**Kick-off: catheter tip bonding platform**

Catheter development labs and pilot lines need a bench platform that pushes thermoplastic tube into a heated die to form its tip. We supply it to them beside the RF generator they already own. Plan for 60 a year.

**The work.** First tube: 2.0 mm outside (6 French), 1.2 mm bore, tip tapering to 1.2 mm over 3 mm. The tube and anything in it weigh 20 g at most. Labs will later weld two tubes end to end, so provide a powered feed from both sides on one line. Only the near side needs a tube holder now.

- Feed: rated drive force 39 N a side at full air pressure, adjustable down to 15 N; 25 mm/s; near travel settable from 1.5 to 20 mm.
- Grip: 27 N a side at 0.5 MPa; the tube must not slip at full feed.
- Die: 230 °C within 10 s of a cold start.
- Changing to another tip: ten minutes, hand tools.

**The generator gives** air at up to 0.59 MPa through 1/8 in (grip), 3/16 in (cooling) and 1/8 in (feed) tube; 40 W of RF into 50 ohm by BNC; 24 V DC, 5 W, with commands, on a 15-pin D-sub. It needs the last 2 mm of each feed back as 0 to 10 V. Its stop cuts RF and 24 V but leaves the air on: the tube must come free, nothing may move toward the die, and nothing may restart on reset. A set-up line is live only while its foot switch is held; the operator then commands each motion by hand.

**Place.** Dry indoor bench. Four M5 studs, 9 mm high, on 185.5 x 232 mm. At most 240 wide, 310 long and 130 high, controls at full reach, customer's plugs excluded. Under 3 kg, as labs carry it between benches.

**Money and maker.** Build cost 3,500 euros, with under 3,000 euros of tooling in the first year. A small precision milling and turning shop makes it. It has no spark erosion, and one fitter assembles and tests.

## Design

**Where the push goes**

The platform has one serious load: 39 N along the tube, met by the die. The tube and what lies in it add 0.2 N, which matters only for how a loose tube lies. On the return stroke the drive may push harder, so stops and brackets have to take that too.

I look at electric feeds first. A side needs 39 N x 0.025 m/s = 1 W at the tube, or about 3.3 W through a small screw at 30 % efficiency. Two sides welding together want 6.5 W, and I have 5. Air is already there, and four 1 W valves fit the budget.

A 10 mm cylinder with a 4 mm rod has 66 mm² on its rod side: 66 x 0.59 = 39 N. So the cylinders pull the slides toward the die. Pushing would give 46 N, which is all the grip can hold. Placed behind its slide, each cylinder would end about 174 mm from the die, 348 mm for both, against 310 allowed. I therefore lay each one beside its slide, 20 mm off the working line.

The tube runs 49 mm above the cylinder's axis, so the slide is tipped by 39 x 49 = 1,900 N·mm. On plain bushes 40 mm apart, with friction of 0.2, the tipping alone would eat 2 x 0.2 x 49/40, about half the feed force. A size 9 ball rail with a long block sees about 1,900/29.9 = 64 N up or down at each end of its steel body, and 39 x 20/29.9 = 26 N sideways, against a 2,550 N rating. The rod pulls the saddle through a floating brass sleeve, so it carries almost no side load.

Both rails sit on one aluminium bed under the deck. A pedestal on the bed is bolted and dowelled through the deck to the riser that carries the die, so the forming force closes through bed, riser and housing and never enters the walls. Bed and rail on top of the deck would be simpler, but they would lift the carriage from 0.5 to 17 mm above it, and the cooling tube from 116 to about 133 mm. Under the deck, only an 8 x 16 post comes up through a slot, which the 80 mm carriage plate covers throughout the stroke.

The feed ends on the cylinder's own end stop, always at the same distance from the die. A screw behind the near carriage sets where it starts, from 1 to 22 mm back. With a 1.15 mm wire in the tube's bore, the tip cavity holds 3.3 mm³ and the tube brings 2.0 mm² of section, so this tip takes about 1.7 mm.

Left open, the gap of up to 22 mm before that screw could trap a finger as the carriage draws back. A fixed cover would stand in the gripper's way, so the guard is an aluminium plate that rides on the carriage. It reaches 26.3 mm back and still laps the stop bracket by 4 mm when the carriage is fully forward. The bracket's legs are 28 mm long and close the sides, down to slots of 2.8 mm. The plate never passes the stop screw's head, and fully forward it leaves the stop nut free for a spanner.

**Holding a soft tube in line**

I buy the gripper: 16 mm bore, normally open, 27 N a finger. Designing one for 60 a year would not fit the price. Its top is 4.9 mm below the tube's axis, so upright jaws reach the line. Silicone pads with a 90° vee hold 2 x 27 x 1.41 x 0.6 = 46 N before slipping. They meet the tube 0.5 mm before the fingers' stroke ends and never meet each other, so the tube takes the whole grip. A rest on each jaw keeps a loose tube level with the die, and the wire in its bore stops it buckling.

Tight tolerances on every part from die to jaw would cost more than a setting step. The worst stack is 0.44 mm each way. The gripper floats (3.4 - 2.5)/2 = 0.45 mm sideways on its screws, and the jaws 0.48 mm in height on waisted ones. The fitter closes the jaws on a gauge pin in the die, then tightens everything.

**Hot in the middle, cool at the ends**

The die is 420 stainless, hardened to 48 HRC for the strength of its thin sections. An aluminium spool screwed onto its middle carries 1 m of nickel-iron wire, about 50 ohm, which both heats and senses. Spool and hot zone hold about 0.9 J/K: 0.9 x 210/40 = 4.7 s to 230 °C, before losses.

Those losses decide the shape. If the 3.3 mm shank ran straight into the cool ends, each end would drain about 17 W, 35 of the 40 W together. Necks 2.42 mm outside over the 2.07 mm bore leave 1.23 mm² and lose 25 x 1.23e-6/0.0015 x 200 = 4 W each. The front neck alone takes the push, and sees 32 MPa under 39 N. Sideways it is delicate: 50 N on the free tail gives 50 x 17.3/0.65 = 1,330 MPa, about yield. So the spool is tightened against flats on the die's collar, and no torque passes a neck. The heat sink slips over the tail, which can grow freely.

Without spark erosion, the taper is drilled in steps, cut together with the bore by one 16.5° form reamer, and lapped after hardening.

Die, spool, sink and housing form one head on two M5 screws and two dowels. Both dowels are at the rear, so it fits one way only. Changing the tip means changing the head, with one RF plug and one air tube.

**The case and what fills it**

A die-casting tool for the case would break the tooling limit alone. I mill flat plates: 4 mm base and deck, 5 mm walls that take M2 threads in their edges. They total 522 cm³, 1.4 kg in 6061 aluminium; steel would be 4.1 kg. The base is 196 mm wide to reach the bench studs, the case 175. Bar and plate parts are milled, knobs, ports, sleeves, die, spool and sink turned, and visible case parts anodised black. Only the pads need a mould.

All connections to the generator sit on the right wall. Four valves hang under one drilled manifold, with an exhaust throttle for each slide. Each feed has its own regulator on the left wall; the grip's is on the near wall. Six air tubes cross through holes in the bed, which hold them clear of the slides. The RF lead runs under the bed and up through pedestal and deck to a socket in the riser. The heater's own lead is clamped on the rear plate, and its loop lets the head lift 25 mm still plugged in.

An inductive sensor on each cylinder bracket watches a steel bolt in the saddle. The board under its shelf drives the valves and feeds three manual-off-automatic toggles, whose manual side is live only on the set-up line.

The bed is built up by itself: brackets, cylinders, rails, saddles. It goes under the deck, the riser on top. The walls come fitted out, and tubes and plugs go in through the open underside. Nothing inside is fixed to the base, which then closes the case, so service starts by removing it. Head, stop, guard and gripper follow on top.

**What holds and what stays open**

- Size: met, about 212 x 276 x 116 mm with knobs and stop screw fully out.
- Mass: met by estimate, 2.4 to 2.7 kg; to be weighed.
- Bench studs: met, with 6 mm holes on 185.5 x 232 mm. The 4 mm base leaves 5 mm of stud for a 4.7 mm nut, without a washer. All four stand 5.25 mm off the walls, too close for most sockets, so their nuts need an open spanner; the near right one also sits under an air union.
- Drive force: met, 39 N at the piston; seals take a little before the tube. 15 N needs 0.23 MPa.
- Travel: met, 1 to 22 mm. The 25 mm/s is set at the throttles; to be tested.
- Feed from both sides: met. The far slide has no gripper and its air port is plugged.
- Grip: to be tested. The gripper gives 27 N a finger, but the jaws hold the tube 16.7 mm above the fingers' axis, and their guide may take some of it. Slip at 46 N against 39 leaves 18 % at best, on an assumed friction of 0.6.
- Payload, 20 g: met, 0.2 N against 27 N on each pad.
- 230 °C in 10 s: about 5 s calculated; to be tested, as the wire's resistance rises with heat and shifts the match.
- Tip shape: to be tested, the first cavity on a replica cast and the tip on tubes formed in it.
- The ten-minute change: to be tested.
- Generator: air and plugs met, RF match when hot to be tested; valves and sensors draw 4.7 of 5 W. The last 2 mm reads from 2.5 down to 0.5 mm of the sensor's 3, so 8.3 to 1.7 V. If the generator needs the full 0 to 10, the board must rescale it; that is still to be asked.
- Stop: met in that the gripper opens, nothing moves toward the die, and the manual side stays dead without the foot switch. On automatic, no restart isn't shown: the board would pass on a command still held at reset. Either the generator's stop clears its commands, which its maker must confirm, or the board needs a latch. There is no dump valve: the slides draw back with up to 46 N, and cooling stops with the die still hot. The hot zone is shut in the housing, and its 0.9 x 210 = 190 J drain through the two necks, at 8 W to begin with, in about a minute. The plate on the near carriage keeps fingers out of the gap before the stop screw.
- Cost: not costed. Before release the build needs quotes against 3,500 euros, and pad mould and form reamer against 3,000. Bought gripper, rails and cylinders, milled plate and a single mould serve it.

I also accept that each throttle slows both directions and that no switch confirms the grip. The gripper's sideways float stays open: it exceeds the worst stack by only 0.01 mm. Even that needs 3.4 mm in its M4 holes, whose core may be as narrow as 3.24, which leaves 0.37 mm against 0.44: to be checked with a pin on each gripper bought, and narrower holes drilled out to 3.4.

design.py (build123d, millimetres) builds the pieces and their assembly, and ends with product, the parts list, where each made piece names the folder of its shop programs. Its other words: bodies: what moves as one, the first standing still; joins: how the copies of a body hold; joints: a tree, each at 0 in the pose drawn; after: joints that move first; holds_by: the pair that keeps a setting, or hand, or load; loose: taken away before the rest moves; stops: copies that meet at the end of a range; loops: pins that close a linkage; springs: their two ends; cables: drawn only; order: each copy with the way it comes from, and how far; show: about six seconds of the product at work; along: threaded on before the wire is fixed; in_place: wound, tied or threaded where it sits; yearly: how many are made in a year; spec: the ratings, loads, sizes and flows of such a product; drives: what moves each axis; tools: tool points with their payload; tolerances: datums, sizes and fits that matter, by piece. Part 1 of 3:

FILE: design.py
"""Catheter tipping and bonding platform: two opposed air slides, a parallel gripper and an RF-heated die on a flat case."""
import math

from build123d import *


# ---------------------------------------------------------------- threads and holes
PITCH = {2: 0.4, 2.5: 0.45, 3: 0.5, 4: 0.7, 5: 0.8}  # ISO coarse
CLEAR = {2: 2.4, 2.5: 2.9, 3: 3.4, 5: 5.5}
CAP_HEAD = {2: (3.8, 1.5), 2.5: (4.5, 2), 3: (5.5, 2.5), 5: (8.5, 4)}  # ISO 4762: head, key
SUNK_HEAD, SINK_D = 6.72, 6.8  # ISO 10642 M3 and its countersink
RUN_OUT = 3  # pitches that a blind hole is drilled past its thread
FINE = 0.5  # pitch of the die's threads
PORT, PORT_STUD, PORT_DEEP = 5, 3.5, 5  # M5 air ports
TUBE_D = 3.2  # 1/8 in polyurethane

# ---------------------------------------------------------------- case
CASE_W, CASE_L, BASE_W = 175, 250, 196
PLATE_T, WALL_T, WALL_H = 4, 5, 36.5
DECK_Z = PLATE_T + WALL_H
TOP_Z = DECK_Z + PLATE_T
WALL_Z = PLATE_T + WALL_H / 2
WALL_X, WALL_Y = (CASE_W - WALL_T) / 2, (CASE_L - WALL_T) / 2
SIDE_L = CASE_L - 2 * WALL_T
DECK_CHAMFER = 1.2
END_SCREW_X, SIDE_SCREW_Y = 48.3, 46
CASE_SCREWS = [(s * x, t * y) for x, y in ((END_SCREW_X, WALL_Y), (WALL_X, SIDE_SCREW_Y)) for s in (-1, 1) for t in (-1, 1)]
CASE_TAP = 5.5
HEAD_BORE, HEAD_DEEP = 4.2, 2.1
BASE_BORE, BASE_DEEP = 6, 2.6  # these counterbores open through the base's edge at both ends
BENCH_D = 6
BENCH_HOLES = [(s * 92.75, t * 116) for s in (-1, 1) for t in (-1, 1)]
SPARE_HOLES = [(2.5, t * 115.5) for t in (-1, 1)]  # M4, unused

# ---------------------------------------------------------------- working line and slides; the far slide is the near one turned half round
LINE_X, LINE_Z = -31.5, 78
STROKE = 25
INSERTED = -54  # the saddle's post at the end of the stroke, which is also the end of the forming feed
NEAR_Y, FAR_Y = -61, -69
TRAVEL_MID = INSERTED - STROKE / 2
CARRIAGE_W, CARRIAGE_T, CARRIAGE_CHAMFER, CARRIAGE_BACK = 31, 4.5, 1, 44
CARRIAGE_L = 80
CARRIAGE_MID = CARRIAGE_L / 2 - CARRIAGE_BACK
CARRIAGE_Z = TOP_Z + 0.5
POST_W, POST_L, POST_R, POST_SEAT = 8, 16, 2, 1
POCKET_W, POCKET_L = POST_W + 0.08, POST_L + 0.6  # the carriage's pocket locates on the post's sides only
POST_SCREWS = [(0, -4.2), (0, 4.2)]
POST_TAP = 7.5
SLOT_W, SLOT_L, SLOT_R = POST_W + 2, POST_L + STROKE + 2, 3  # under the carriage
BED_W, BED_L, BED_T, BED_Z = 20, 206, 7, 14.5
RAIL_Z = BED_Z + BED_T
PEDESTAL_L = 32
RAIL_SEAT, RAIL_PLAY, RAIL_SEAT_END, RAIL_SEAT_R = 1, 0.2, 25, 3.2  # the rail is pushed against the groove's wall on its cylinder's side
TUBE_WAYS, TUBE_WAY_D = (61.5, 66.5, 71.5), 3.6  # the tubes cross through the bed, which holds them clear of the slides
RAIL_L, RAIL_W, RAIL_H, RAIL_WAIST, RAIL_PITCH, RAIL_SINK = 70, 9, 6.5, 7.4, 20, 3.5  # miniature rail, size 9
RAIL_HOLES = [(k - 1.5) * RAIL_PITCH for k in range(4)]
BLOCK_W, BLOCK_L, BLOCK_STEEL, BLOCK_TOP, BLOCK_GAP, BLOCK_TAP = 20, 39.9, 29.9, 10, 2, 3
BLOCK_HOLES = [(s * 7.5, t * 8) for s in (-1, 1) for t in (-1, 1)]
SADDLE_Z = RAIL_Z + BLOCK_TOP
SADDLE_W, SADDLE_T, SADDLE_BACK, SADDLE_FRONT, SADDLE_R = 23, 3.5, -12, 19, 2.5
POST_H = CARRIAGE_Z + POST_SEAT - SADDLE_Z
ARM_T, ARM_R, ARM_END, ARM_DROP, ARM_HOLE = 5, 3.5, 27, 8.5, 7
CYL_X, CYL_Z = 20, 29  # cylinder's axis, beside the working line
CYL_Y = -PEDESTAL_L / 2  # its shoulder
CYL_BORE, CYL_TUBE, CYL_CAP_D, CYL_CAP_L, CYL_L = 10, 11.3, 15, 11, 67  # ISO 6432, 10 x 25
CYL_NOSE, CYL_NOSE_PITCH, CYL_ROD, CYL_ROD_OUT, CYL_ROD_THREAD, CYL_EYE = 12, 1.25, 4, 16, 12, 6
CYL_NUT, CYL_NUT_T = 19, 6  # ISO 6432 nose nut; its corners clear the deck by 0.5
CYL_PORTS = [CYL_CAP_L / 2, CYL_L - CYL_CAP_L / 2]  # behind the shoulder
MOUNT_T, MOUNT_END, MOUNT_SEAT, MOUNT_HOLE, MOUNT_TAP = 6, 30, 1, 12.2, 6.5  # cylinder bracket
MOUNT_H = 2 * (CYL_Z - RAIL_Z + MOUNT_SEAT)
MOUNT_Y = CYL_Y - MOUNT_T / 2
MOUNT_SCREWS = [-5.5, 5.5]
MOUNT_PLAY = 0.1
SENSOR_W, SENSOR_H, SENSOR_T, SENSOR_FACE, SENSOR_SCREW = 10, 16, 6, 8.4, 7.8  # feed sensor on the cylinder bracket; its screw lies so far under its axis
SENSOR_SEAT, SENSOR_PLAY, SENSOR_LEAD_Y, SENSOR_LEAD_D = 0.5, 0.1, -25, 2.2  # its groove in the bracket; its lead drops through the bed
RIB_H, TARGET_Z, TARGET_TAP = 8.3, 4.2, 8  # the saddle's rib carries the sensor's target, a steel bolt
TARGET_D, TARGET_L, TARGET_FLATS, TARGET_HEAD = 4, 10, 7, 2.8  # ISO 4017 M4 x 10
TARGET_GAP = 0.3  # set with a feeler at the end of the stroke, the coupling's 0.2 of play closed: the feed reads from 2.2 down to 0.5 of the sensor's 3
SENSOR_Y, SENSOR_Z = CYL_Y - MOUNT_T + SENSOR_SEAT, SADDLE_Z + TARGET_Z
M3_BORE, M3_DEEP = 6, 3.2
SLEEVE_D, SLEEVE_L, SLEEVE_FLANGE, SLEEVE_FLANGE_T, SLEEVE_FLATS = 6, ARM_T + 0.2, 10, 2, 8  # floats in the saddle's arm
STOP_W, STOP_L, STOP_T, STOP_BAR, STOP_LEG = 50, 28, 4.8, 4.6, 6.7  # the legs reach past the carriage's end throughout the stroke
STOP_R = 1.2  # inside corners
STOP_Y = -124.8
STOP_IN, STOP_OUT = 6, 15  # how far the stop screw runs in and out from where it stands: strokes of 1 to 22
STOP_SCREWS = [(s * 21.75, 8) for s in (-1, 1)]
GUARD_FRONT, GUARD_REACH, GUARD_T, GUARD_RISE, GUARD_R = 6, 26.3, 2.5, 1, 3  # from the carriage's rear end; rises over the stop nut
GUARD_SCREWS = [(s * 10, 3.6) for s in (-1, 1)]
LONG_SCREW = 28

# ---------------------------------------------------------------- gripper: single acting, normally open, narrow fingers
GRIP_W, GRIP_H, GRIP_L = 30.6, 23.6, 42.5
GRIP_Y = -37.5  # its rear face on the carriage
GRIP_Z = CARRIAGE_Z + CARRIAGE_T + GRIP_H / 2
GRIP_SCREWS = [(s * 12, 24.5) for s in (-1, 1)]
GRIP_PORT_Y, GRIP_PORT_Z, GRIP_VENT_Y = 19, 6.5, 7.5
GRIP_GROOVES = [(s * 5.9, t * 9.9) for s in (-1, 1) for t in (-1, 1)]
GRIP_GROOVE_D, GRIP_GROOVE_MOUTH, GRIP_REAR_X = 4.1, 3.5, 11.3
GRIP_SEAT, GRIP_CLIP_Y, GRIP_CAP_Y, GRIP_BORE_Y = 17, 2, 3, 5
GRIP_BORE, GRIP_BORE_END, GRIP_ROD, GRIP_ROOM_Y, GRIP_ROOM_W, GRIP_ROOM_H = 16, 21, 6, 30, 27.2, 6.2
GUIDE_W, GUIDE_H, GUIDE_L, GUIDE_FLOOR, GUIDE_END, GUIDE_WAY = 38, 22, 7.5, 2, 17, 10.4
PIVOT_X, PIVOT_Y, PIVOT_D = 10.2, 39.5, 3
PISTON_STROKE, FINGER_STROKE = 3.6, 3
LEVER_TILT = math.degrees(math.atan(PISTON_STROKE / 2 / PIVOT_X))
LEVER_ARM = FINGER_STROKE / 2 / math.sin(math.radians(LEVER_TILT))
LEVER_TIP = (PIVOT_X + FINGER_STROKE / 2, PIVOT_Y + LEVER_ARM * math.cos(math.radians(LEVER_TILT)))
CROSS_PIN_Y, SPRING_L = PIVOT_Y + PISTON_STROKE / 2, 10.5
FINGER_GAP, FINGER_W, FINGER_H, FINGER_L, FINGER_TIP = 12.6, 5, 8, 15, 67.3
JAW_Y = FINGER_TIP - FINGER_L / 2
JAW_SCREWS = [-3.5, 3.5]
GUIDE_SCREWS = [(s * 12, t * 8.1) for s in (-1, 1) for t in (-1, 1)]
GRIP_SIDE_HOLES = [(30, t * 8) for t in (-1, 1)]  # M4, unused

# ---------------------------------------------------------------- tooling for 6 French tube: jaws, pads and mandrel
WORK_D, MANDREL_D, MANDREL_L = 2, 1.15, 65  # the mandrel lies loose in the tube and reaches through the jaws
MANDREL_Y = -50  # its near end
FEED = 1.7  # tube that fills the tip; the stop screw is set to this stroke
JAW_ENDS, JAW_T, JAW_BACK, JAW_SEAT, JAW_KNEE, JAW_STEP, JAW_WASHER = (-5.5, 7.3), 3, 1.5, 1.3, 6.5, 9.2, 0.3
JAW_SCREW_L, JAW_SCREW_WAIST, JAW_SCREW_THREAD = 8, 1.5, 2.5  # captive M2 screws, whose waists leave room to set the jaws
JAW_RISE = LINE_Z - GRIP_Z
REST_W, REST_H, REST_REACH = 1.6, 2, FINGER_GAP / 2 + 1
REST_Z = JAW_RISE - WORK_D / 2 - 0.05
PAD_L, PAD_H, PAD_T, PAD_VEE = 11, 6, 1.9, 0.8
PAD_STUD, PAD_BARB, PAD_BARB_L = 2, 2.6, 1.2
PAD_STUDS = [-3, 3]

# ---------------------------------------------------------------- die head
HEAD_W, HEAD_L, RISER_H = 52, 25.5, 20
HOUSING_W, HOUSING_H, FOOT_H, HOUSING_EDGE = 26, 27.4, 8, 0.3
HOUSING_Z = TOP_Z + RISER_H
DIE_Z = LINE_Z - HOUSING_Z
FOOT_SCREWS = [(s * 19.5, 0) for s in (-1, 1)]
FOOT_TAP = 10
RISER_SCREWS, DOWELS = [(-6.5, -8.5), (6.5, 8.5)], [(-6.5, 8.5), (6.5, -8.5)]
RISER_SINK, PEDESTAL_TAP, DOWEL_D, DOWEL_L, DOWEL_IN = 5, 7.5, 3, 16, 7
DOWEL_DEEP, DOWEL_PRESS, DOWEL_PLAY = 8.5, 0.02, 0.03
HEAD_DOWELS = [(x, 8) for x, _ in FOOT_SCREWS]  # both at the rear, so that the head fits one way only
HEAD_DOWEL_L, HEAD_DOWEL_IN, HEAD_DOWEL_DEEP = 10, 6, 4.5
LEAD_HOLE, LEAD_Y, LEAD_ROOM, LEAD_ROOM_R, LEAD_ROOM_H = 7, -3.5, (8, 14), 3.5, 14  # way for the RF lead
CHAMBER_D, SEAT_D, DISC_T, SEAT_PLAY = 18, 20, 1.9, 0.04
DISC_PROUD = 0.1  # the discs of die and heat sink stand 0.04 to 0.16 above their seats, so that the plates always clamp them
SEAT_DEEP = DISC_T - DISC_PROUD
COVER_T, COVER_CHAMFER, COVER_HOLE, COVER_TAP = 2.5, 1, 6.6, 8.5
REAR_HOLE, REAR_CHAMFER = 16, 0.5
LUG_W, LUG_L, LUG_R, LUG_H, LUG_AT = 2.2, 1.4, 0.5, 1.2, (0, -8.8)  # on the rear plate; keys the heat sink by its notch
TAIL_LEAD_D, FERRULE_D, FERRULE_L = 1.2, 2, 3  # the heater's lead, and the ferrule crimped on it
CLAMP_W, CLAMP_L, CLAMP_T, CLAMP_GROOVE, CLAMP_GAP, CLAMP_Y = 11.4, 4.4, 4, 2.5, 0.2, -11  # lead clamp on the rear plate
CLAMP_SCREWS = [(s * 3.6, 0) for s in (-1, 1)]
COVER_SCREWS = [(s * 9.3, s * 9.3) for s in (-1, 1)]
AIR_Y = -6  # cooling air enters over the spool
NOSE_D, DIE_MOUTH = 6.4, 3.8
DIE_BORE = WORK_D + 0.07  # a 2.1 reamer, 0.03 under
DIE_LAND, TAPER_FROM, TAPER_TO, LAND_END = MANDREL_D + 0.05, 6.2, 9.2, 10.2  # cavity
NECK_WALL, NECK_L, NECK_R = 0.175, 1.5, 0.3  # the thin necks keep the heat in the hot zone
NECK_D = DIE_BORE + 2 * NECK_WALL
COLLAR_D, COLLAR_FLATS, COLLAR_END, RELIEF_L = 6, 5, 5.4, 1.1
HOT_D, HOT_END, SHANK_D, SHANK_END, DIE_L, TAIL_MOUTH = 4, 9.8, 3.3, 12.7, 19.2, 2.6
SPOOL_D, SPOOL_RIM, SPOOL_L, SPOOL_WEB, SPOOL_SLOT, SPOOL_SLOT_DEEP = 8, 0.8, 8.4, 4, 1.5, 1
SPOOL_LAND_D, SPOOL_LAND_L, SPOOL_EDGE = 7.6, 2, 0.2  # the smooth land behind the wire's groove
LACE_D, LACE_Z, LACE_TURNS = 1, 7.2, (20, -20)  # holes by which the heater's lead is laced to that land
BEAD_D, TURNS, WIRE_PITCH = 0.25, 20, 0.3  # the doubled 0.075 wire and its varnish are drawn as one bead
SINK_HUB, SINK_BORE, SINK_MOUTH, SINK_GAP, TAIL_PLAY = 6, 3.2, 5.6, 0.3, 0.05
TAIL_D, TAIL_FROM = SINK_BORE - TAIL_PLAY, SHANK_END + NECK_L
SINK_L = HEAD_L + 2 * DISC_PROUD - TAIL_FROM - SINK_GAP
VENT_D, VENT_R = 2.5, 6.5
VENTS = [(VENT_R, 0), (0, VENT_R), (-VENT_R, 0), (0, -VENT_R)]
SOCKET_Z, SOCKET_D, SOCKET_PITCH, SOCKET_THREAD, SOCKET_OUT, SOCKET_IN = 10, 6, 0.75, 4, 4.5, 8.5  # heater's socket behind the riser
MCX_D, MCX_BORE, MCX_DEEP, RF_PLUG_L, HEATER_PLUG_H = 4.8, 3.6, 3, 9, 6  # MCX plugs and sockets

# ---------------------------------------------------------------- air
DECK_PORTS = [(-8, -76), (-8, 76), (-72, 0)]  # near gripper, far gripper (plugged), cooling
BUSH_FLANGE, BUSH_FLANGE_T, BUSH_SEAT = 9.8, 1.5, 10.4
BUSH_D, BUSH_PITCH, BUSH_THREAD, BUSH_L, BUSH_FLATS, BUSH_PLAY = 8, 0.75, 7.2, 10, 7, 0.15
BUSH_HOLE = BUSH_D + 0.2
ELBOW_HEX, ELBOW_AXIS, ELBOW_REACH, ELBOW_D, ELBOW_BACK, ELBOW_COLLAR = 7, 10, 14.5, 8.6, 6.4, 2.4
ELBOW_TURNS, ELBOW_RISE = (-79, -89), 45  # grip and cooling elbows on the deck; the gripper's elbow
COLLET_WALL, COLLET_L = 2, 4  # sleeve of a release collar
NOZZLE_D, NOZZLE_H, NOZZLE_COLLAR = 7.3, 13.2, 3.5
BARB_HEX, BARB_HEX_H, BARB_L, BARB_D, BARB_BORE, BARB_AXIS = 7, 3, 9, 2.4, 1.5, 5
SILENCER_HEX = 8
UNION_Y = [-110, -88, -66]  # grip, cooling and insertion air
UNION_D, UNION_HOLE, UNION_THREAD = 10, 10.2, 9
UNION_SIZES = {3.2: (11.5, 9, 8.7, 14), 4.8: (13, 11, 10.2, 15.8)}  # tube: body, its length, collar, length over all
REG_X, REG_Z, REG_Y = -59.5, 28.5, 33.3  # grip regulator in the near wall; one for each slide in the left wall
REG_W, REG_L, REG_PORT, REG_NOSE, REG_HOLE, RING_D, RING_FLATS, RING_T = 16, 18, 12.5, 12, 12.2, 16.4, 15, 2.2
STEM_D, STEM_IN, STEM_OUT, STEM_FLAT, STEM_TRAVEL = 6, 9, 9, 0.5, 4
KNOB_D, KNOB_L, KNOB_CHAMFER, KNOB_BORE, KNOB_DEEP, KNOB_SCREW = 13.2, 11, 0.3, 6.1, 8, 4
KNOB_OUT = [0, 3, 0]  # how far each is unscrewed
MANIFOLD_X, MANIFOLD_Y, MANIFOLD_Z, MANIFOLD_W, MANIFOLD_H = 34, -16, DECK_Z - 0.3, 30, 17  # hangs on the right wall, valves downward
MANIFOLD_ENDS = (MANIFOLD_X + WALL_T - CASE_W / 2, 32)
STATIONS = [(1.5 - k) * 16 for k in range(4)]  # grip, near slide, far slide, cooling
WAY_X, WAY_Y, WAY_D, CROSS_D = 4, 3.5, 2.5, 2
PORT_ROWS = (4.5, 12.5)  # staggered: ports lie 11.3 apart, which leaves room for a socket wrench
MANIFOLD_SCREWS, MANIFOLD_TAP = [(s * 9, MANIFOLD_H / 2) for s in (-1, 1)], 7
THROTTLE_Y, THROTTLE_Z, THROTTLE_IN, THROTTLE_OUT = [MANIFOLD_Y + 7.5, MANIFOLD_Y - 7.5], 13.5, 6, 7  # near and far slide's speed, in the right wall
VALVE_W, VALVE_L, VALVE_H, COIL_L, VALVE_TAP = 15, 28, 16, 22, 5
VALVE_SCREWS = [(-5.5, -10), (5.5, 10)]

# ---------------------------------------------------------------- electrics
BNC_Y, BNC_D, BNC_OUT, BNC_THREAD, BNC_PITCH, BNC_HOLE, BNC_IN = -41, 9.6, 12.7, 9.5, 0.794, 9.7, 11
BNC_FLAT = 4  # standard BNC D-hole, 8.85 across the flat
TOGGLE_Y, TOGGLE_LEVERS = [4.4, 69.4, 105], (15, 10)  # near slide, far slide, grip
TOGGLE_D, TOGGLE_HOLE, TOGGLE_BUSH, TOGGLE_PIVOT, TOGGLE_CASE, TOGGLE_TAG, TOGGLE_TILT = 6, 6.2, 9, 6.9, 9.7, 4.2, 12.5
DSUB_Y, DSUB_SCREWS, DSUB_CUT, DSUB_R, DSUB_IN = 37, 33.3, (28, 11.4), 3, 9  # D-sub shell A
BOARD_X, BOARD_Y, BOARD_W, BOARD_L, BOARD_T, BOARD_R, BOARD_HOLE, STANDOFF_H = 35, 91, 66, 54, 1.6, 2, 2.2, 5  # hangs under its shelf, parts downward
BOARD_HOLES = [(s * 29.5, t * 23.5) for s in (-1, 1) for t in (-1, 1)]
SHELF_T, SHELF_WINDOW, SHELF_R, SHELF_SCREWS = 6, (48, 38), 5, [-22, 22]  # on the far wall
SHELF_ENDS = (-BOARD_L / 2, CASE_L / 2 - WALL_T - BOARD_Y)
SHELF_Z = DECK_Z - SHELF_T
BOARD_Z = SHELF_Z - STANDOFF_H
VALVE_SOCKETS = [((k - 1.5) * 12, -21) for k in range(4)]
TOGGLE_SOCKETS = [(22, (1 - k) * 11) for k in range(3)]
SENSOR_SOCKETS = [(-28, -7.5), (-28, 7.5)]
CONTROL_SOCKET = (0, 21)
PH_PITCH, PH_W, PH_H, PH_MATED, PH_OFFSET, PH_WALL, PH_FLOOR = 2, 4.5, 6, 8, 0.55, 0.5, 1.5  # JST PH sockets and plugs

X, Y, Z = (1, 0, 0), (0, 1, 0), (0, 0, 1)
LEFT, NEAR, DOWN = (-1, 0, 0), (0, -1, 0), (0, 0, -1)
UP, UNDER = (Align.CENTER, Align.CENTER, Align.MIN), (Align.CENTER, Align.CENTER, Align.MAX)


# ---------------------------------------------------------------- features
def seat(point, z_dir=Z, x_dir=None):
    return Plane(origin=point, x_dir=x_dir, z_dir=z_dir).location


def level(spots, z):
    return [(x, y, z) for x, y in spots]


def rod(spots, d, length, way=Z, mode=Mode.ADD):
    with Locations(*[seat(p, way) for p in spots]):
        Cylinder(d / 2, length, align=UP, mode=mode)


def drill(spots, d, depth, way=DOWN):
    rod(spots, d, depth, way, Mode.SUBTRACT)


def tap(spots, d, depth, way=DOWN, pitch=None):
    pitch = pitch or PITCH[d]
    drill(spots, d, depth, way)
    drill(spots, d - pitch, depth + RUN_OUT * pitch, way)


def counterbore(spots, d, bore, deep, through, way=DOWN):
    drill(spots, CLEAR[d], through, way)
    drill(spots, bore, deep, way)


def countersink(spots, through, way=DOWN):
    drill(spots, CLEAR[3], through, way)
    with Locations(*[seat(p, way) for p in spots]):
        Cone(SINK_D / 2, CLEAR[3] / 2, (SINK_D - CLEAR[3]) / 2, align=UP, mode=Mode.SUBTRACT)


def hexagon(flats, z, height, mode=Mode.ADD):
    with BuildSketch(Plane.XY.offset(z)) as outline:
        RegularPolygon(flats / 2, 6, major_radius=False)
    extrude(outline.sketch, amount=height, mode=mode)


def outline(corners, plane=Plane.XY):
    """A face from corners (u, v) or (u, v, radius)."""
    with BuildSketch(plane) as shape:
        with BuildLine():
            Polyline(*[c[:2] for c in corners], close=True)
        make_face()
        for u, v, radius in (c for c in corners if len(c) > 2):
            fillet(shape.vertices().sort_by_distance((u, v, 0))[0], radius)
    return shape.sketch


def spanner_flats(across, d, z, height):
    with Locations(*[(s * (across + d) / 2, 0, z) for s in (-1, 1)]):
        Box(d, d, height, align=UP, mode=Mode.SUBTRACT)


def turned(corners):
    revolve(outline(corners, Plane.XZ), Axis.Z)


# ---------------------------------------------------------------- case
def on_line(spots):
    return [(LINE_X + x, y) for x, y in spots]


SLOTS = on_line([(0, TRAVEL_MID), (0, -TRAVEL_MID)])
STOP_HOLES = on_line([(x, t * (STOP_Y + y)) for t in (1, -1) for x, y in STOP_SCREWS])


def make_base_plate():
    with BuildPart() as base:
        Box(BASE_W, CASE_L, PLATE_T, align=UP)
        drill(level(BENCH_HOLES, 0), BENCH_D, PLATE_T, Z)
        counterbore(level(CASE_SCREWS, 0), 2, BASE_BORE, BASE_DEEP, PLATE_T, Z)
    return base.part


def make_deck():
    with BuildPart() as deck:
        Box(CASE_W, CASE_L, PLATE_T, align=UP)
        chamfer(deck.edges().group_by(Axis.Z)[-1], DECK_CHAMFER)
        with BuildSketch():
            with Locations(*DECK_PORTS):
                Circle(BUSH_HOLE / 2)
            with Locations(*[(x + s * (BUSH_FLATS + BUSH_PLAY + BUSH_HOLE) / 2, y) for x, y in DECK_PORTS for s in (-1, 1)]):
                Rectangle(BUSH_HOLE, BUSH_HOLE, mode=Mode.SUBTRACT)
            with Locations(*SLOTS):
                RectangleRounded(SLOT_W, SLOT_L, SLOT_R)
        extrude(amount=PLATE_T, mode=Mode.SUBTRACT)
        counterbore(level(CASE_SCREWS, PLATE_T), 2, HEAD_BORE, HEAD_DEEP, PLATE_T)
        drill(level(STOP_HOLES, PLATE_T), 2.5, PLATE_T)
        drill(level(SPARE_HOLES, PLATE_T), 4, PLATE_T)
        drill(level(DECK_PORTS, PLATE_T), BUSH_SEAT, BUSH_FLANGE_T)
        drill(level(on_line(RISER_SCREWS), PLATE_T), CLEAR[3], PLATE_T)
        drill(level(on_line(DOWELS), PLATE_T), DOWEL_D + 0.1, PLATE_T)
        drill([(LINE_X, LEAD_Y, PLATE_T)], LEAD_HOLE, PLATE_T)
    return deck.part


# Each wall lies on its inner face, its length along x and its height along y.
EDGE_HOLES = {"end": [-END_SCREW_X, END_SCREW_X], "side": [-SIDE_SCREW_Y, SIDE_SCREW_Y]}
CORNER_SCREWS = [(-WALL_X, 0), (WALL_X, 0)]
NEAR_WALL_HOLES = [(REG_X, REG_Z - WALL_Z)]
LEFT_WALL_HOLES = [(-REG_Y, 0), (REG_Y, 0)]
DSUB_HOLES = [(DSUB_Y + s * DSUB_SCREWS / 2, 0) for s in (-1, 1)]
MANIFOLD_HOLES = [(MANIFOLD_Y + y, MANIFOLD_Z - z - WALL_Z) for y, z in MANIFOLD_SCREWS]
THROTTLE_HOLES = [(y, THROTTLE_Z - WALL_Z) for y in THROTTLE_Y]
SHELF_HOLES = [(-BOARD_X - x, SHELF_Z + SHELF_T / 2 - WALL_Z) for x in SHELF_SCREWS]


def wall_blank(kind):
    with BuildPart() as wall:
        Box(CASE_W if kind == "end" else SIDE_L, WALL_H, WALL_T, align=UP)
        for s in (-1, 1):
            tap([(x, s * WALL_H / 2, WALL_T / 2) for x in EDGE_HOLES[kind]], 2, CASE_TAP, (0, -s, 0))
            if kind == "side":
                tap([(s * SIDE_L / 2, 0, WALL_T / 2)], 2, CASE_TAP, (-s, 0, 0))
        if kind == "end":
            counterbore(level(CORNER_SCREWS, WALL_T), 2, HEAD_BORE, HEAD_DEEP, WALL_T)
    return wall.part


def make_near_wall():
    with BuildPart() as wall:
        add(wall_blank("end"))
        drill(level(NEAR_WALL_HOLES, WALL_T), REG_HOLE, WALL_T)
    return wall.part


def make_far_wall():
    with BuildPart() as wall:
        add(wall_blank("end"))
        counterbore(level(SHELF_HOLES, WALL_T), 2, HEAD_BORE, HEAD_DEEP, WALL_T)
    return wall.part


def make_left_wall():
    with BuildPart() as wall:
        add(wall_blank("side"))
        drill(level(LEFT_WALL_HOLES, WALL_T), REG_HOLE, WALL_T)
    return wall.part


def make_right_wall():
    with BuildPart() as wall:
        add(wall_blank("side"))
        drill([(y, 0, WALL_T) for y in UNION_Y], UNION_HOLE, WALL_T)
        drill([(y, 0, WALL_T) for y in TOGGLE_Y], TOGGLE_HOLE, WALL_T)
        drill(level(DSUB_HOLES, WALL_T), 3, WALL_T)
        drill(level(THROTTLE_HOLES, WALL_T), BUSH_HOLE, WALL_T)
        countersink(level(MANIFOLD_HOLES, WALL_T), WALL_T)
        with BuildSketch():
            with Locations((DSUB_Y, 0)):
                RectangleRounded(*DSUB_CUT, DSUB_R)
            with Locations((BNC_Y, 0)):
                Circle(BNC_HOLE / 2)
            with Locations((BNC_Y, BNC_FLAT)):
                Rectangle(BNC_HOLE, BNC_HOLE, align=(Align.CENTER, Align.MIN), mode=Mode.SUBTRACT)
        extrude(amount=WALL_T, mode=Mode.SUBTRACT)
    return wall.part


def make_deck_port():
    """A flush bulkhead bush with an M5 port at each end; its flats key it in the deck."""
    with BuildPart() as bush:
        turned([(PORT / 2, 0), (BUSH_FLANGE / 2, 0), (BUSH_FLANGE / 2, -BUSH_FLANGE_T), (BUSH_D / 2, -BUSH_FLANGE_T),
                (BUSH_D / 2, 0.5 - BUSH_L), (BUSH_D / 2 - 0.5, -BUSH_L), (PORT / 2, -BUSH_L)])
        spanner_flats(BUSH_FLATS, BUSH_D, -BUSH_L, BUSH_L - BUSH_FLANGE_T)
    return bush.part


def make_knob():
    with BuildPart() as knob:
        Cylinder(KNOB_D / 2, KNOB_L, align=UP)
        chamfer(knob.edges().filter_by(GeomType.CIRCLE), KNOB_CHAMFER)
        drill([(0, 0, 0)], KNOB_BORE, KNOB_DEEP, Z)
        drill([(0, 0, KNOB_SCREW)], 3, KNOB_D, NEAR)
    return knob.part


# ---------------------------------------------------------------- slides
BED_RAIL_HOLES = [(0, t * (TRAVEL_MID + y)) for t in (1, -1) for y in RAIL_HOLES]
BED_MOUNT_HOLES = [(t * x, t * MOUNT_Y) for t in (1, -1) for x in MOUNT_SCREWS]
BED_TUBE_HOLES = [(-BED_W / 2, t * y, BED_T / 2) for t in (1, -1) for y in TUBE_WAYS]
RAIL_SEATS = [(t * RAIL_PLAY / 2, t * (RAIL_SEAT_END + BED_L / 4)) for t in (1, -1)]  # each is half the bed long, and runs out at its end
PEDESTAL_H = DECK_Z - BED_Z
SADDLE_OUTLINE = [(-SADDLE_W / 2, SADDLE_BACK, SADDLE_R), (SADDLE_W / 2, SADDLE_BACK, SADDLE_R), (SADDLE_W / 2, SADDLE_FRONT - ARM_T, ARM_R),
                  (ARM_END, SADDLE_FRONT - ARM_T), (ARM_END, SADDLE_FRONT), (-SADDLE_W / 2, SADDLE_FRONT, SADDLE_R)]
STOP_OUTLINE = [(-STOP_W / 2, 0), (STOP_W / 2, 0), (STOP_W / 2, STOP_L), (STOP_W / 2 - STOP_LEG, STOP_L), (STOP_W / 2 - STOP_LEG, STOP_BAR, STOP_R),
                (STOP_LEG - STOP_W / 2, STOP_BAR, STOP_R), (STOP_LEG - STOP_W / 2, STOP_L), (-STOP_W / 2, STOP_L)]
CARRIAGE_HOLES = [(x, GRIP_Y + y) for x, y in GRIP_SCREWS]
GUARD_HOLES = [(x, y - CARRIAGE_BACK) for x, y in GUARD_SCREWS]
GUARD_OUTLINE = [(-CARRIAGE_W / 2, -GUARD_REACH, GUARD_R), (CARRIAGE_W / 2, -GUARD_REACH, GUARD_R), (CARRIAGE_W / 2, GUARD_FRONT), (-CARRIAGE_W / 2, GUARD_FRONT)]
RIB_OUTLINE = [(-POST_W / 2, -POST_L / 2, POST_R), (POST_W / 2, -POST_L / 2, POST_R), (POST_W / 2, SADDLE_FRONT), (-POST_W / 2, SADDLE_FRONT)]
BED_LEAD_HOLES = [(0, t * SENSOR_LEAD_Y) for t in (1, -1)]
SENSOR_HOLE = (0, SENSOR_Z - SENSOR_SCREW - RAIL_Z + MOUNT_SEAT)


def make_slide_bed():
    """Carries both rails; its pedestal is bolted to the riser through the deck."""
    with BuildPart() as bed:
        Box(BED_W, BED_L, BED_T + RAIL_SEAT, align=UP)
        with BuildSketch(Plane.XY.offset(BED_T)):
            with Locations(*RAIL_SEATS):
                RectangleRounded(RAIL_W + RAIL_PLAY, BED_L / 2, RAIL_SEAT_R)
        extrude(amount=RAIL_SEAT, mode=Mode.SUBTRACT)
        with Locations((0, 0, BED_T - MOUNT_SEAT)):
            Box(BED_W, PEDESTAL_L + 2 * (MOUNT_T + MOUNT_PLAY), MOUNT_SEAT + RAIL_SEAT, align=UP, mode=Mode.SUBTRACT)
        Box(BED_W, PEDESTAL_L, PEDESTAL_H, align=UP)
        drill(level(BED_RAIL_HOLES, BED_T), 3, BED_T)
        counterbore(level(BED_MOUNT_HOLES, 0), 3, M3_BORE, M3_DEEP, BED_T, Z)
        tap(level(RISER_SCREWS, PEDESTAL_H), 3, PEDESTAL_TAP)
        drill(level(DOWELS, PEDESTAL_H), DOWEL_D - DOWEL_PRESS, DOWEL_DEEP)
        drill(level(DOWELS, PEDESTAL_H), DOWEL_D - 0.2, DOWEL_DEEP + 1)
        drill([(0, LEAD_Y, PEDESTAL_H)], LEAD_HOLE, PEDESTAL_H)
        drill(BED_TUBE_HOLES, TUBE_WAY_D, BED_W, X)
        drill(level(BED_LEAD_HOLES, 0), TUBE_WAY_D, BED_T + RAIL_SEAT, Z)
    return bed.part


def make_cylinder_bracket():
    with BuildPart() as bracket:
        with Locations(((MOUNT_END - BED_W / 2) / 2, 0, 0)):
            Box(MOUNT_END + BED_W / 2, MOUNT_T, MOUNT_H, align=UP)
        drill([(CYL_X, -MOUNT_T / 2, MOUNT_H / 2)], MOUNT_HOLE, MOUNT_T, Y)
        tap([(x, 0, 0) for x in MOUNT_SCREWS], 3, MOUNT_TAP, Z)
        with Locations((0, -MOUNT_T / 2, 0)):
            Box(SENSOR_W + SENSOR_PLAY, 2 * SENSOR_SEAT, MOUNT_H, align=UP, mode=Mode.SUBTRACT)
        drill([(SENSOR_HOLE[0], -MOUNT_T / 2, SENSOR_HOLE[1])], 3, MOUNT_T, Y)
    return bracket.part


def make_saddle():
    """Sits on the rail block, against its side: the post carries the carriage, the arm takes the cylinder's rod, the rib the sensor's target."""
    with BuildPart() as saddle:
        extrude(outline(SADDLE_OUTLINE), amount=SADDLE_T)
        extrude(outline(SADDLE_OUTLINE), amount=-ARM_DROP)
        with Locations((BLOCK_W / 2, 0, 0)):
            Box(SADDLE_W, 2 * SADDLE_FRONT, ARM_DROP, align=(Align.MAX, Align.CENTER, Align.MAX), mode=Mode.SUBTRACT)
        with BuildSketch():
            RectangleRounded(POST_W, POST_L, POST_R)
        extrude(amount=POST_H)
        extrude(outline(RIB_OUTLINE), amount=RIB_H)
        tap([(0, SADDLE_FRONT, TARGET_Z)], TARGET_D, TARGET_TAP, NEAR)
        drill(level(BLOCK_HOLES, SADDLE_T), CLEAR[3], SADDLE_T)
        tap(level(POST_SCREWS, POST_H), 3, POST_TAP)
        drill([(CYL_X, SADDLE_FRONT, CYL_Z - SADDLE_Z)], ARM_HOLE, ARM_T, NEAR)
    return saddle.part


def make_coupling_sleeve():
    with BuildPart() as sleeve:
        turned([(CYL_ROD / 2, -SLEEVE_FLANGE_T), (SLEEVE_FLANGE / 2, -SLEEVE_FLANGE_T), (SLEEVE_FLANGE / 2, 0), (SLEEVE_D / 2, 0),
                (SLEEVE_D / 2, SLEEVE_L), (CYL_ROD / 2, SLEEVE_L)])
        spanner_flats(SLEEVE_FLATS, SLEEVE_FLANGE, -SLEEVE_FLANGE_T, SLEEVE_FLANGE_T)
    return sleeve.part


def make_carriage_plate():
    with BuildPart() as plate:
        with Locations((0, CARRIAGE_MID)):
            Box(CARRIAGE_W, CARRIAGE_L, CARRIAGE_T, align=UP)
        chamfer(plate.edges().group_by(Axis.Z)[-1], CARRIAGE_CHAMFER)
        with BuildSketch():
            RectangleRounded(POCKET_W, POCKET_L, POST_R)
        extrude(amount=POST_SEAT, mode=Mode.SUBTRACT)
        countersink(level(POST_SCREWS, CARRIAGE_T), CARRIAGE_T)
        drill(level(CARRIAGE_HOLES, CARRIAGE_T), 2.5, CARRIAGE_T)
        drill(level(GUARD_HOLES, CARRIAGE_T), 2, CARRIAGE_T)
    return plate.part


def make_stop_bracket():
    with BuildPart() as bracket:
        extrude(outline(STOP_OUTLINE), amount=STOP_T)
        drill(level(STOP_SCREWS, STOP_T), CLEAR[2.5], STOP_T)
        drill([(0, 0, STOP_T / 2)], 2.5, STOP_BAR, Y)
    return bracket.part


def make_stop_guard():
    """Rides on the near carriage and covers the gap before the stop screw, so that no finger gets between them."""
    with BuildPart() as guard:
        extrude(outline(GUARD_OUTLINE), amount=GUARD_T)
        Box(CARRIAGE_W, GUARD_REACH, GUARD_RISE, align=(Align.CENTER, Align.MAX, Align.MIN), mode=Mode.SUBTRACT)
        drill(level(GUARD_SCREWS, GUARD_T), CLEAR[2], GUARD_T)
    return guard.part


# The jaws are set on a 2.06 gauge pin that lies in the die's bore: they close on it with the gripper's and their own screws slack, and these are then tightened.
#   Sideways the gripper floats 0.45 each way on its M2.5 screws. The worst stack is 0.44: head, dowels and die 0.13, groove wall 0.02, rail and block 0.04,
#   lip to post 0.03, post in pocket 0.06, screw holes 0.03, gripper 0.1, pad seats 0.03.
#   In height each jaw floats 0.48 each way on its screws' waists, in the finger's M3 holes. The worst stack is 0.44: deck 0.1, bed, saddle, carriage and riser 0.03 each,
#   rail and block 0.04, gripper 0.05, jaw 0.05, pad 0.03, head and die 0.05.
# The jaw's origin is on the finger's inner face.
JAW_TOP = JAW_RISE + PAD_H / 2
JAW_OUTLINE = [(-JAW_T, -FINGER_H / 2), (0, -FINGER_H / 2), (0, JAW_KNEE), (JAW_BACK, JAW_KNEE), (JAW_BACK, JAW_TOP),
               (-JAW_SEAT, JAW_TOP), (-JAW_SEAT, JAW_STEP), (-JAW_T, JAW_STEP)]


def make_jaw():
    """Its rest reaches under the working line and passes the other jaw's end: a tube laid in the open jaws lies level with the die."""
    with BuildPart() as jaw:
        extrude(outline(JAW_OUTLINE, Plane.XZ.offset(-JAW_ENDS[1])), amount=JAW_ENDS[1] - JAW_ENDS[0], dir=NEAR)
        with Locations((0, JAW_ENDS[1], REST_Z)):
            Box(REST_REACH, REST_W, REST_H, align=Align.MAX)
        drill([(0, y, 0) for y in JAW_SCREWS], 2, JAW_T, LEFT)
        drill([(JAW_BACK, y, JAW_RISE) for y in PAD_STUDS], PAD_STUD - 0.1, JAW_BACK + JAW_SEAT, LEFT)
    return jaw.part


def make_jaw_pad():
    """Silicone of 80 Shore A. The 90 degree vee meets the tube 0.5 before the finger's stroke ends, and the pads never meet each other,
    so the tube takes the whole grip: 2 x 27 N x 1.41 x 0.6 = 46 N before it slips. Two barbed studs are pulled through the jaw."""
    with BuildPart() as pad:
        Box(PAD_H, PAD_L, PAD_T, align=UP)
        extrude(outline([(-PAD_VEE, PAD_T), (0, PAD_T - PAD_VEE), (PAD_VEE, PAD_T)], Plane.XZ), amount=PAD_L / 2, both=True, mode=Mode.SUBTRACT)
        rod([(0, y, 0) for y in PAD_STUDS], PAD_STUD, JAW_SEAT + JAW_BACK, DOWN)
        with Locations(*[(0, y, -JAW_SEAT - JAW_BACK) for y in PAD_STUDS]):
            Cone(PAD_STUD / 2 - 0.3, PAD_BARB / 2, PAD_BARB_L, align=UNDER)
    return pad.part


# ---------------------------------------------------------------- die head
HOUSING_OUTLINE = [(-HEAD_W / 2, 0), (HEAD_W / 2, 0), (HEAD_W / 2, FOOT_H), (HOUSING_W / 2, FOOT_H), (HOUSING_W / 2, HOUSING_H),
                   (-HOUSING_W / 2, HOUSING_H), (-HOUSING_W / 2, FOOT_H), (-HEAD_W / 2, FOOT_H)]
COVER_MID = HOUSING_H / 2 - DIE_Z
REAR_SCREWS = [(-x, y) for x, y in COVER_SCREWS]
CLAMP_HOLES = [(x, CLAMP_Y + y) for x, y in CLAMP_SCREWS]
LACE_WAYS = [(math.cos(math.radians(turn)), math.sin(math.radians(turn)), 0) for turn in LACE_TURNS]


def make_riser():
    with BuildPart() as riser:
        Box(HEAD_W, HEAD_L, RISER_H, align=UP)
        tap(level(FOOT_SCREWS, RISER_H), 5, FOOT_TAP)
        counterbore(level(RISER_SCREWS, RISER_H), 3, M3_BORE, RISER_SINK, RISER_H)
        drill(level(DOWELS, RISER_H), DOWEL_D + DOWEL_PLAY, RISER_H)
        drill(level(HEAD_DOWELS, RISER_H), DOWEL_D - DOWEL_PRESS, DOWEL_DEEP)
        drill(level(HEAD_DOWELS, RISER_H), DOWEL_D - 0.2, DOWEL_DEEP + 1)
        with BuildSketch():
            RectangleRounded(*LEAD_ROOM, LEAD_ROOM_R)
        extrude(amount=LEAD_ROOM_H, mode=Mode.SUBTRACT)
        drill([(0, HEAD_L / 2, SOCKET_Z)], SOCKET_D, HEAD_L / 2, NEAR)
    return riser.part


def make_die_housing():
    with BuildPart() as housing:
        extrude(outline(HOUSING_OUTLINE, Plane.XZ), amount=HEAD_L / 2, both=True)
        roots = [e for e in housing.edges().filter_by(Axis.Y).group_by(Axis.Z)[1] if abs(e.center().X) < HEAD_W / 2 - 1]
        chamfer([e for e in housing.edges() if e not in roots], HOUSING_EDGE)
        drill([(0, -HEAD_L / 2, DIE_Z)], CHAMBER_D, HEAD_L, Y)
        for s in (-1, 1):
            drill([(0, s * HEAD_L / 2, DIE_Z)], SEAT_D, SEAT_DEEP, (0, -s, 0))
            tap([(x, s * HEAD_L / 2, DIE_Z + z) for x, z in COVER_SCREWS], 3, COVER_TAP, (0, -s, 0))
        drill(level(FOOT_SCREWS, FOOT_H), CLEAR[5], FOOT_H)
        drill([(0, AIR_Y, HOUSING_H)], PORT, HOUSING_H - DIE_Z)
        drill(level(HEAD_DOWELS, 0), DOWEL_D + DOWEL_PLAY, HEAD_DOWEL_DEEP, Z)
        drill(level(HEAD_DOWELS, 0), DOWEL_D - 0.2, HEAD_DOWEL_DEEP + 1, Z)
    return housing.part


def cover_blank(screws):
    with BuildPart() as plate:
        with Locations((0, COVER_MID)):
            Box(HOUSING_W, HOUSING_H, COVER_T, align=UP)
        chamfer(plate.edges().group_by(Axis.Z)[-1], COVER_CHAMFER)
        countersink(level(screws, COVER_T), COVER_T)
    return plate.part


def make_front_plate():
    with BuildPart() as plate:
        add(cover_blank(COVER_SCREWS))
        drill([(0, 0, COVER_T)], COVER_HOLE, COVER_T)
    return plate.part


def make_rear_plate():
    """Clamps and keys the heat sink, carries the lead clamp, and leaves the working line and the vents free."""
    with BuildPart() as plate:
        add(cover_blank(REAR_SCREWS))
        drill([(0, 0, COVER_T)], REAR_HOLE, COVER_T)
        chamfer(plate.edges().filter_by(GeomType.CIRCLE).group_by(Axis.Z)[-1].sort_by(SortBy.RADIUS)[-1], REAR_CHAMFER)
        drill(level(CLAMP_HOLES, COVER_T), 2, COVER_T)
        with BuildSketch():
            with Locations(LUG_AT):
                RectangleRounded(LUG_W, LUG_L, LUG_R)
        extrude(amount=-LUG_H)
    return plate.part


def make_lead_clamp():
    """Stands off the rear plate, so that its screws squeeze the lead's ferrule: 2 x 200 N x 2 faces x 0.15 hold 120 N, the crimp about 40, and the plug unsnaps at 20."""
    with BuildPart() as clamp:
        Box(CLAMP_W, CLAMP_L, CLAMP_T, align=UP)
        Box(CLAMP_GROOVE, CLAMP_L, FERRULE_D - CLAMP_GAP, align=UP, mode=Mode.SUBTRACT)
        drill(level(CLAMP_SCREWS, CLAMP_T), CLEAR[2], CLAMP_T)
    return clamp.part


DRILL_POINT = math.tan(math.radians(31))
NECKS = (DISC_T, SHANK_END)

CAVITY = [(DIE_BORE / 2, (DIE_MOUTH - DIE_BORE) / 2 - COVER_T), (DIE_BORE / 2, TAPER_FROM), (DIE_LAND / 2, TAPER_TO), (DIE_LAND / 2, LAND_END)]


def make_die():
    """From the front: nose with lead-in, disc, neck, collar, threaded hot zone round the tapered cavity, neck, plain tail.
    The whole head is changed for another tip, by its two screws and its plug; a butt-welding die has the same outside and no taper.
    The necks are ground on an arbor in the bore. Bore and taper are cut by one form reamer and lapped to Ra 0.1 after hardening, in place of spark erosion."""
    disc, bore, neck, shank, tail = (SEAT_D - SEAT_PLAY) / 2, DIE_BORE / 2, NECK_D / 2, SHANK_D / 2, TAIL_D / 2
    with BuildPart() as die:
        turned([(DIE_MOUTH / 2, -COVER_T), (NOSE_D / 2 - 0.2, -COVER_T), (NOSE_D / 2, 0.2 - COVER_T), (NOSE_D / 2, 0), (disc, 0), (disc, DISC_T - 0.3), (disc - 0.3, DISC_T),
                (neck, DISC_T, NECK_R), (neck, DISC_T + NECK_L, NECK_R), (COLLAR_D / 2, DISC_T + NECK_L), (COLLAR_D / 2, COLLAR_END),
                (shank, COLLAR_END), (shank, COLLAR_END + RELIEF_L), (HOT_D / 2, COLLAR_END + RELIEF_L), (HOT_D / 2, HOT_END + shank - HOT_D / 2), (shank, HOT_END),
                (shank, SHANK_END), (neck, SHANK_END, NECK_R), (neck, TAIL_FROM, NECK_R), (tail, TAIL_FROM), (tail, DIE_L - 0.15), (tail - 0.15, DIE_L),
                (TAIL_MOUTH / 2, DIE_L), (bore, DIE_L + bore - TAIL_MOUTH / 2), (bore, LAND_END + (bore - DIE_LAND / 2) * DRILL_POINT), *CAVITY[::-1]])
        spanner_flats(COLLAR_FLATS, COLLAR_D, DISC_T + NECK_L, COLLAR_END - DISC_T - NECK_L)
    return die.part


def make_heater_spool():
    """Tightened by its slot against a spanner on the die's collar, before it is wound, so that no torque passes a neck.
    With the die's hot zone it holds 0.9 J/K: 40 W bring it to 230 C in 5 s. Deburred and hard anodised 0.04, it insulates by itself against the wire's 85 V peak.
    It outgrows the wire by 0.22 %: 370 MPa in hard-drawn wire that yields at 700, and nothing to the polyimide varnish, which stretches 10 %."""
    rim, land, step = SPOOL_D / 2, SPOOL_LAND_D / 2, SPOOL_L - SPOOL_LAND_L
    with BuildPart() as spool:
        turned([(0, 0), (rim - SPOOL_EDGE, 0), (rim, SPOOL_EDGE), (rim, step), (land, step + rim - land), (land, SPOOL_L - SPOOL_EDGE), (land - SPOOL_EDGE, SPOOL_L), (0, SPOOL_L)])
        for way in LACE_WAYS:
            drill([(0, 0, LACE_Z)], LACE_D, rim, way)
        drill([(0, 0, 0)], HOT_D, SPOOL_L, Z)
        drill([(0, 0, SPOOL_L)], SPOOL_D - 2 * SPOOL_RIM, SPOOL_L - SPOOL_WEB)
        with Locations((0, 0, SPOOL_L)):
            Box(SPOOL_SLOT, SPOOL_D + 1, SPOOL_SLOT_DEEP, align=UNDER, mode=Mode.SUBTRACT)
    return spool.part


def make_heat_sink():
    """Clamped by its disc. It slips over the die's tail, which grows freely in it; the lower vent is open to the rim, and takes the heater's lead and the rear plate's lug."""
    rim, flange, hub, bore = (SEAT_D - SEAT_PLAY) / 2, SINK_L - DISC_T, SINK_HUB / 2, SINK_BORE / 2
    with BuildPart() as sink:
        turned([(bore, 0.3), (bore + 0.3, 0), (hub - 0.2, 0), (hub, 0.2), (hub, flange), (rim - 0.3, flange), (rim, flange + 0.3), (rim, SINK_L),
                (SINK_MOUTH / 2, SINK_L), (bore, SINK_L + bore - SINK_MOUTH / 2)])
        drill(level(VENTS, SINK_L), VENT_D, DISC_T)
        with Locations((0, VENT_R, flange)):
            Box(VENT_D, rim, DISC_T, align=(Align.CENTER, Align.MIN, Align.MIN), mode=Mode.SUBTRACT)
    return sink.part


# ---------------------------------------------------------------- manifold and board
MANIFOLD_VALVE_HOLES = [(s + x, y) for s in STATIONS for x, y in VALVE_SCREWS]
SUPPLIES = [(x - WAY_X, -MANIFOLD_W / 2, PORT_ROWS[0]) for x in STATIONS]
EXHAUSTS = [(x + WAY_X, -MANIFOLD_W / 2, PORT_ROWS[1]) for x in STATIONS]
OUTLETS = [(x - WAY_X, MANIFOLD_W / 2, PORT_ROWS[1]) for x in STATIONS]
RETURNS = [(x + WAY_X, MANIFOLD_W / 2, PORT_ROWS[0]) for x in STATIONS[1:3]]  # only the slides use their valves' second outlet
MANIFOLD_WAYS = {MANIFOLD_H - row + 1.2: [(x, math.copysign(WAY_Y, y)) for x, y, z in SUPPLIES + EXHAUSTS + OUTLETS + RETURNS if z == row] for row in PORT_ROWS}
MANIFOLD_FOOT = [(MANIFOLD_ENDS[0], y, z) for y, z in MANIFOLD_SCREWS]
WAY_L = MANIFOLD_W / 2 - WAY_Y
SHELF_FOOT = [(x, SHELF_ENDS[1], SHELF_T / 2) for x in SHELF_SCREWS]


def make_manifold():
    with BuildPart() as block:
        with Locations((sum(MANIFOLD_ENDS) / 2, 0)):
            Box(MANIFOLD_ENDS[1] - MANIFOLD_ENDS[0], MANIFOLD_W, MANIFOLD_H, align=UP)
        for depth, spots in MANIFOLD_WAYS.items():
            drill(level(spots, MANIFOLD_H), WAY_D, depth)
        for mouths, way in ((SUPPLIES + EXHAUSTS, Y), (OUTLETS + RETURNS, NEAR)):
            tap(mouths, PORT, PORT_DEEP, way)
            drill(mouths, CROSS_D, WAY_L, way)
        tap(level(MANIFOLD_VALVE_HOLES, MANIFOLD_H), 2, VALVE_TAP)
        tap(MANIFOLD_FOOT, 3, MANIFOLD_TAP, X)
    return block.part


def make_board_shelf():
    """Lies against the deck, which takes the push of the plugs."""
    with BuildPart() as shelf:
        with BuildSketch():
            with Locations((0, sum(SHELF_ENDS) / 2)):
                Rectangle(BOARD_W, SHELF_ENDS[1] - SHELF_ENDS[0])
            RectangleRounded(*SHELF_WINDOW, SHELF_R, mode=Mode.SUBTRACT)
        extrude(amount=SHELF_T)
        drill(level(BOARD_HOLES, SHELF_T), 2, SHELF_T)
        tap(SHELF_FOOT, 2, CASE_TAP, NEAR)
    return shelf.part


def make_valve_board():
    with BuildPart() as board:
        with BuildSketch():
            RectangleRounded(BOARD_W, BOARD_L, BOARD_R)
        extrude(amount=BOARD_T)
        drill(level(BOARD_HOLES, BOARD_T), BOARD_HOLE, BOARD_T)
    return board.part


# ---------------------------------------------------------------- bought: the gripper (origin in the middle of its rear face, fingers toward +y)
def make_gripper_body():
    with BuildPart() as body:
        with BuildSketch(Plane.XZ) as section:
            RectangleRounded(GRIP_W, GRIP_H, 0.5)
            with Locations(*GRIP_GROOVES):
                Circle(GRIP_GROOVE_D / 2, mode=Mode.SUBTRACT)
            with Locations(*[(x, math.copysign(GRIP_H / 2, z)) for x, z in GRIP_GROOVES]):
                Rectangle(GRIP_GROOVE_MOUTH, 3, mode=Mode.SUBTRACT)
            with Locations((-11.8, 0), (11.8, 0)):  # switch grooves
                Rectangle(4, GRIP_ROOM_H, mode=Mode.SUBTRACT)
            with Locations((-GRIP_W / 2, 0), (GRIP_W / 2, 0)):
                Rectangle(4, 5.2, mode=Mode.SUBTRACT)
        extrude(amount=-GRIP_L)
        drill([(0, 0, 0)], GRIP_SEAT, GRIP_BORE_Y, Y)
        drill([(0, GRIP_CLIP_Y, 0)], GRIP_SEAT + 0.8, GRIP_CAP_Y - GRIP_CLIP_Y, Y)
        drill([(0, 0, 0)], GRIP_BORE, GRIP_BORE_END, Y)
        drill([(0, 0, 0)], GRIP_ROD + 0.06, GRIP_L, Y)
        with Locations((0, (GRIP_ROOM_Y + GRIP_L) / 2, 0)):
            Box(GRIP_ROOM_W, GRIP_L - GRIP_ROOM_Y, GRIP_ROOM_H, mode=Mode.SUBTRACT)
        drill(level(GRIP_SCREWS, GRIP_H / 2), 3.4, GRIP_H)  # M4 holes that the screws only pass through, drawn at their core
        drill([(s * PIVOT_X, PIVOT_Y, GRIP_H / 2) for s in (-1, 1)], PIVOT_D, GRIP_H)
        drill([(s * GRIP_REAR_X, 0, -s * GRIP_PORT_Z) for s in (-1, 1)], 3.3, 8, Y)
        drill([(GRIP_REAR_X, 0, GRIP_PORT_Z)], 3, 5, Y)
        for s in (-1, 1):
            drill([(s * GRIP_W / 2, y, z) for y, z in GRIP_SIDE_HOLES], 3.3, 4.5, (-s, 0, 0))
        for s in (-1, 1):
            drill([(x * PIVOT_X, PIVOT_Y, s * GRIP_H / 2) for x in (-1, 1)], PIVOT_D + 0.5, 0.2, (0, 0, -s))  # where the pivots are staked
        ports = [(-GRIP_W / 2, GRIP_PORT_Y, GRIP_PORT_Z), (-GRIP_W / 2, GRIP_VENT_Y, -GRIP_PORT_Z)]
        drill(ports, PORT, PORT_DEEP, X)
        drill(ports, BARB_BORE, GRIP_W / 2, X)
    return body.part


BALL_Y, BALL_D = GRIP_L + 4.8, 2


def make_gripper_guide():
    head = make_cap_screw(2, 1)
    with BuildPart() as guide:
        with Locations((0, GRIP_L + GUIDE_L / 2, 0)):
            Box(GUIDE_W, GUIDE_L, GUIDE_H)
        fillet(guide.edges().filter_by(Axis.Y), 0.8)
        with Locations((0, GRIP_L + GUIDE_FLOOR + GUIDE_L / 2, 0)):
            Box(2 * GUIDE_END, GUIDE_L, GUIDE_WAY, mode=Mode.SUBTRACT)
        drill([(-GUIDE_END, BALL_Y, s * GUIDE_WAY / 2) for s in (-1, 1)], BALL_D + 0.06, 2 * GUIDE_END, X)
        with Locations((0, GRIP_L, 0)):
            Box(GRIP_ROOM_W, GUIDE_L, GRIP_ROOM_H, mode=Mode.SUBTRACT)
        rod([(x, GRIP_L, z * 0.97) for x, z in GRIP_GROOVES], 3.2, 5.5, NEAR)  # four studs lie in the body's grooves
        # Its four sunk screws, and the ball stops with two screws at each end, are drawn as one with it
        heads = [(x, GRIP_L + GUIDE_L, z) for x, z in GUIDE_SCREWS]
        drill(heads, HEAD_BORE, 2.3, NEAR)
        with Locations(*[seat((x, y - 2.3, z), Y) for x, y, z in heads]):
            add(head)
        for s in (-1, 1):
            with Locations((s * GUIDE_W / 2, GRIP_L + GUIDE_FLOOR + GUIDE_L / 2, 0)):
                Box(2, GUIDE_L, GUIDE_WAY, mode=Mode.SUBTRACT)
            stops = [(s * GUIDE_W / 2, BALL_Y, t * 2.2) for t in (-1, 1)]
            rod(stops, 3, 1, (-s, 0, 0))
            drill(stops, 1.2, 0.6, (-s, 0, 0))
    return guide.part


def make_gripper_pivot():
    with BuildPart() as pin:
        Cylinder(PIVOT_D / 2, GRIP_H - 0.4)
    return pin.part


def make_gripper_cap():
    with BuildPart() as cap:
        rod([(0, GRIP_CAP_Y, 0)], GRIP_SEAT, GRIP_BORE_Y - GRIP_CAP_Y, Y)
        drill([(0, GRIP_CAP_Y, 0)], 1.2, 0.2, Y)  # centre mark
    return cap.part


def make_gripper_circlip():
    with BuildPart() as clip:
        with BuildSketch(Plane.XZ.offset(-GRIP_CLIP_Y)):
            Circle(GRIP_SEAT / 2 + 0.4)
            with Locations((0, 0.6)):
                Circle(7.4, mode=Mode.SUBTRACT)
            with Locations((-3.4, 6.2), (3.4, 6.2)):
                Circle(1.7)
                Circle(0.6, mode=Mode.SUBTRACT)
            with Locations((0, 8)):
                Rectangle(3.4, 4, mode=Mode.SUBTRACT)
        extrude(amount=GRIP_CLIP_Y - GRIP_CAP_Y)
    return clip.part


def make_gripper_piston():
    skirt = GRIP_BORE_Y + PISTON_STROKE
    with BuildPart() as piston:
        rod([(0, skirt, 0)], GRIP_BORE - 0.06, GRIP_PORT_Y - 1 - skirt, Y)
        rod([(0, skirt, 0)], 9, GRIP_BORE_END - skirt, Y)
        rod([(0, skirt, 0)], GRIP_ROD, CROSS_PIN_Y + 1.8 - skirt, Y)
        drill([(0, GRIP_BORE_Y, 0)], 13, SPRING_L, Y)
        with Locations((0, CROSS_PIN_Y, 0)):
            Box(GRIP_ROD, 8, 3.4, mode=Mode.SUBTRACT)
            Cylinder(1, 5)
    return piston.part
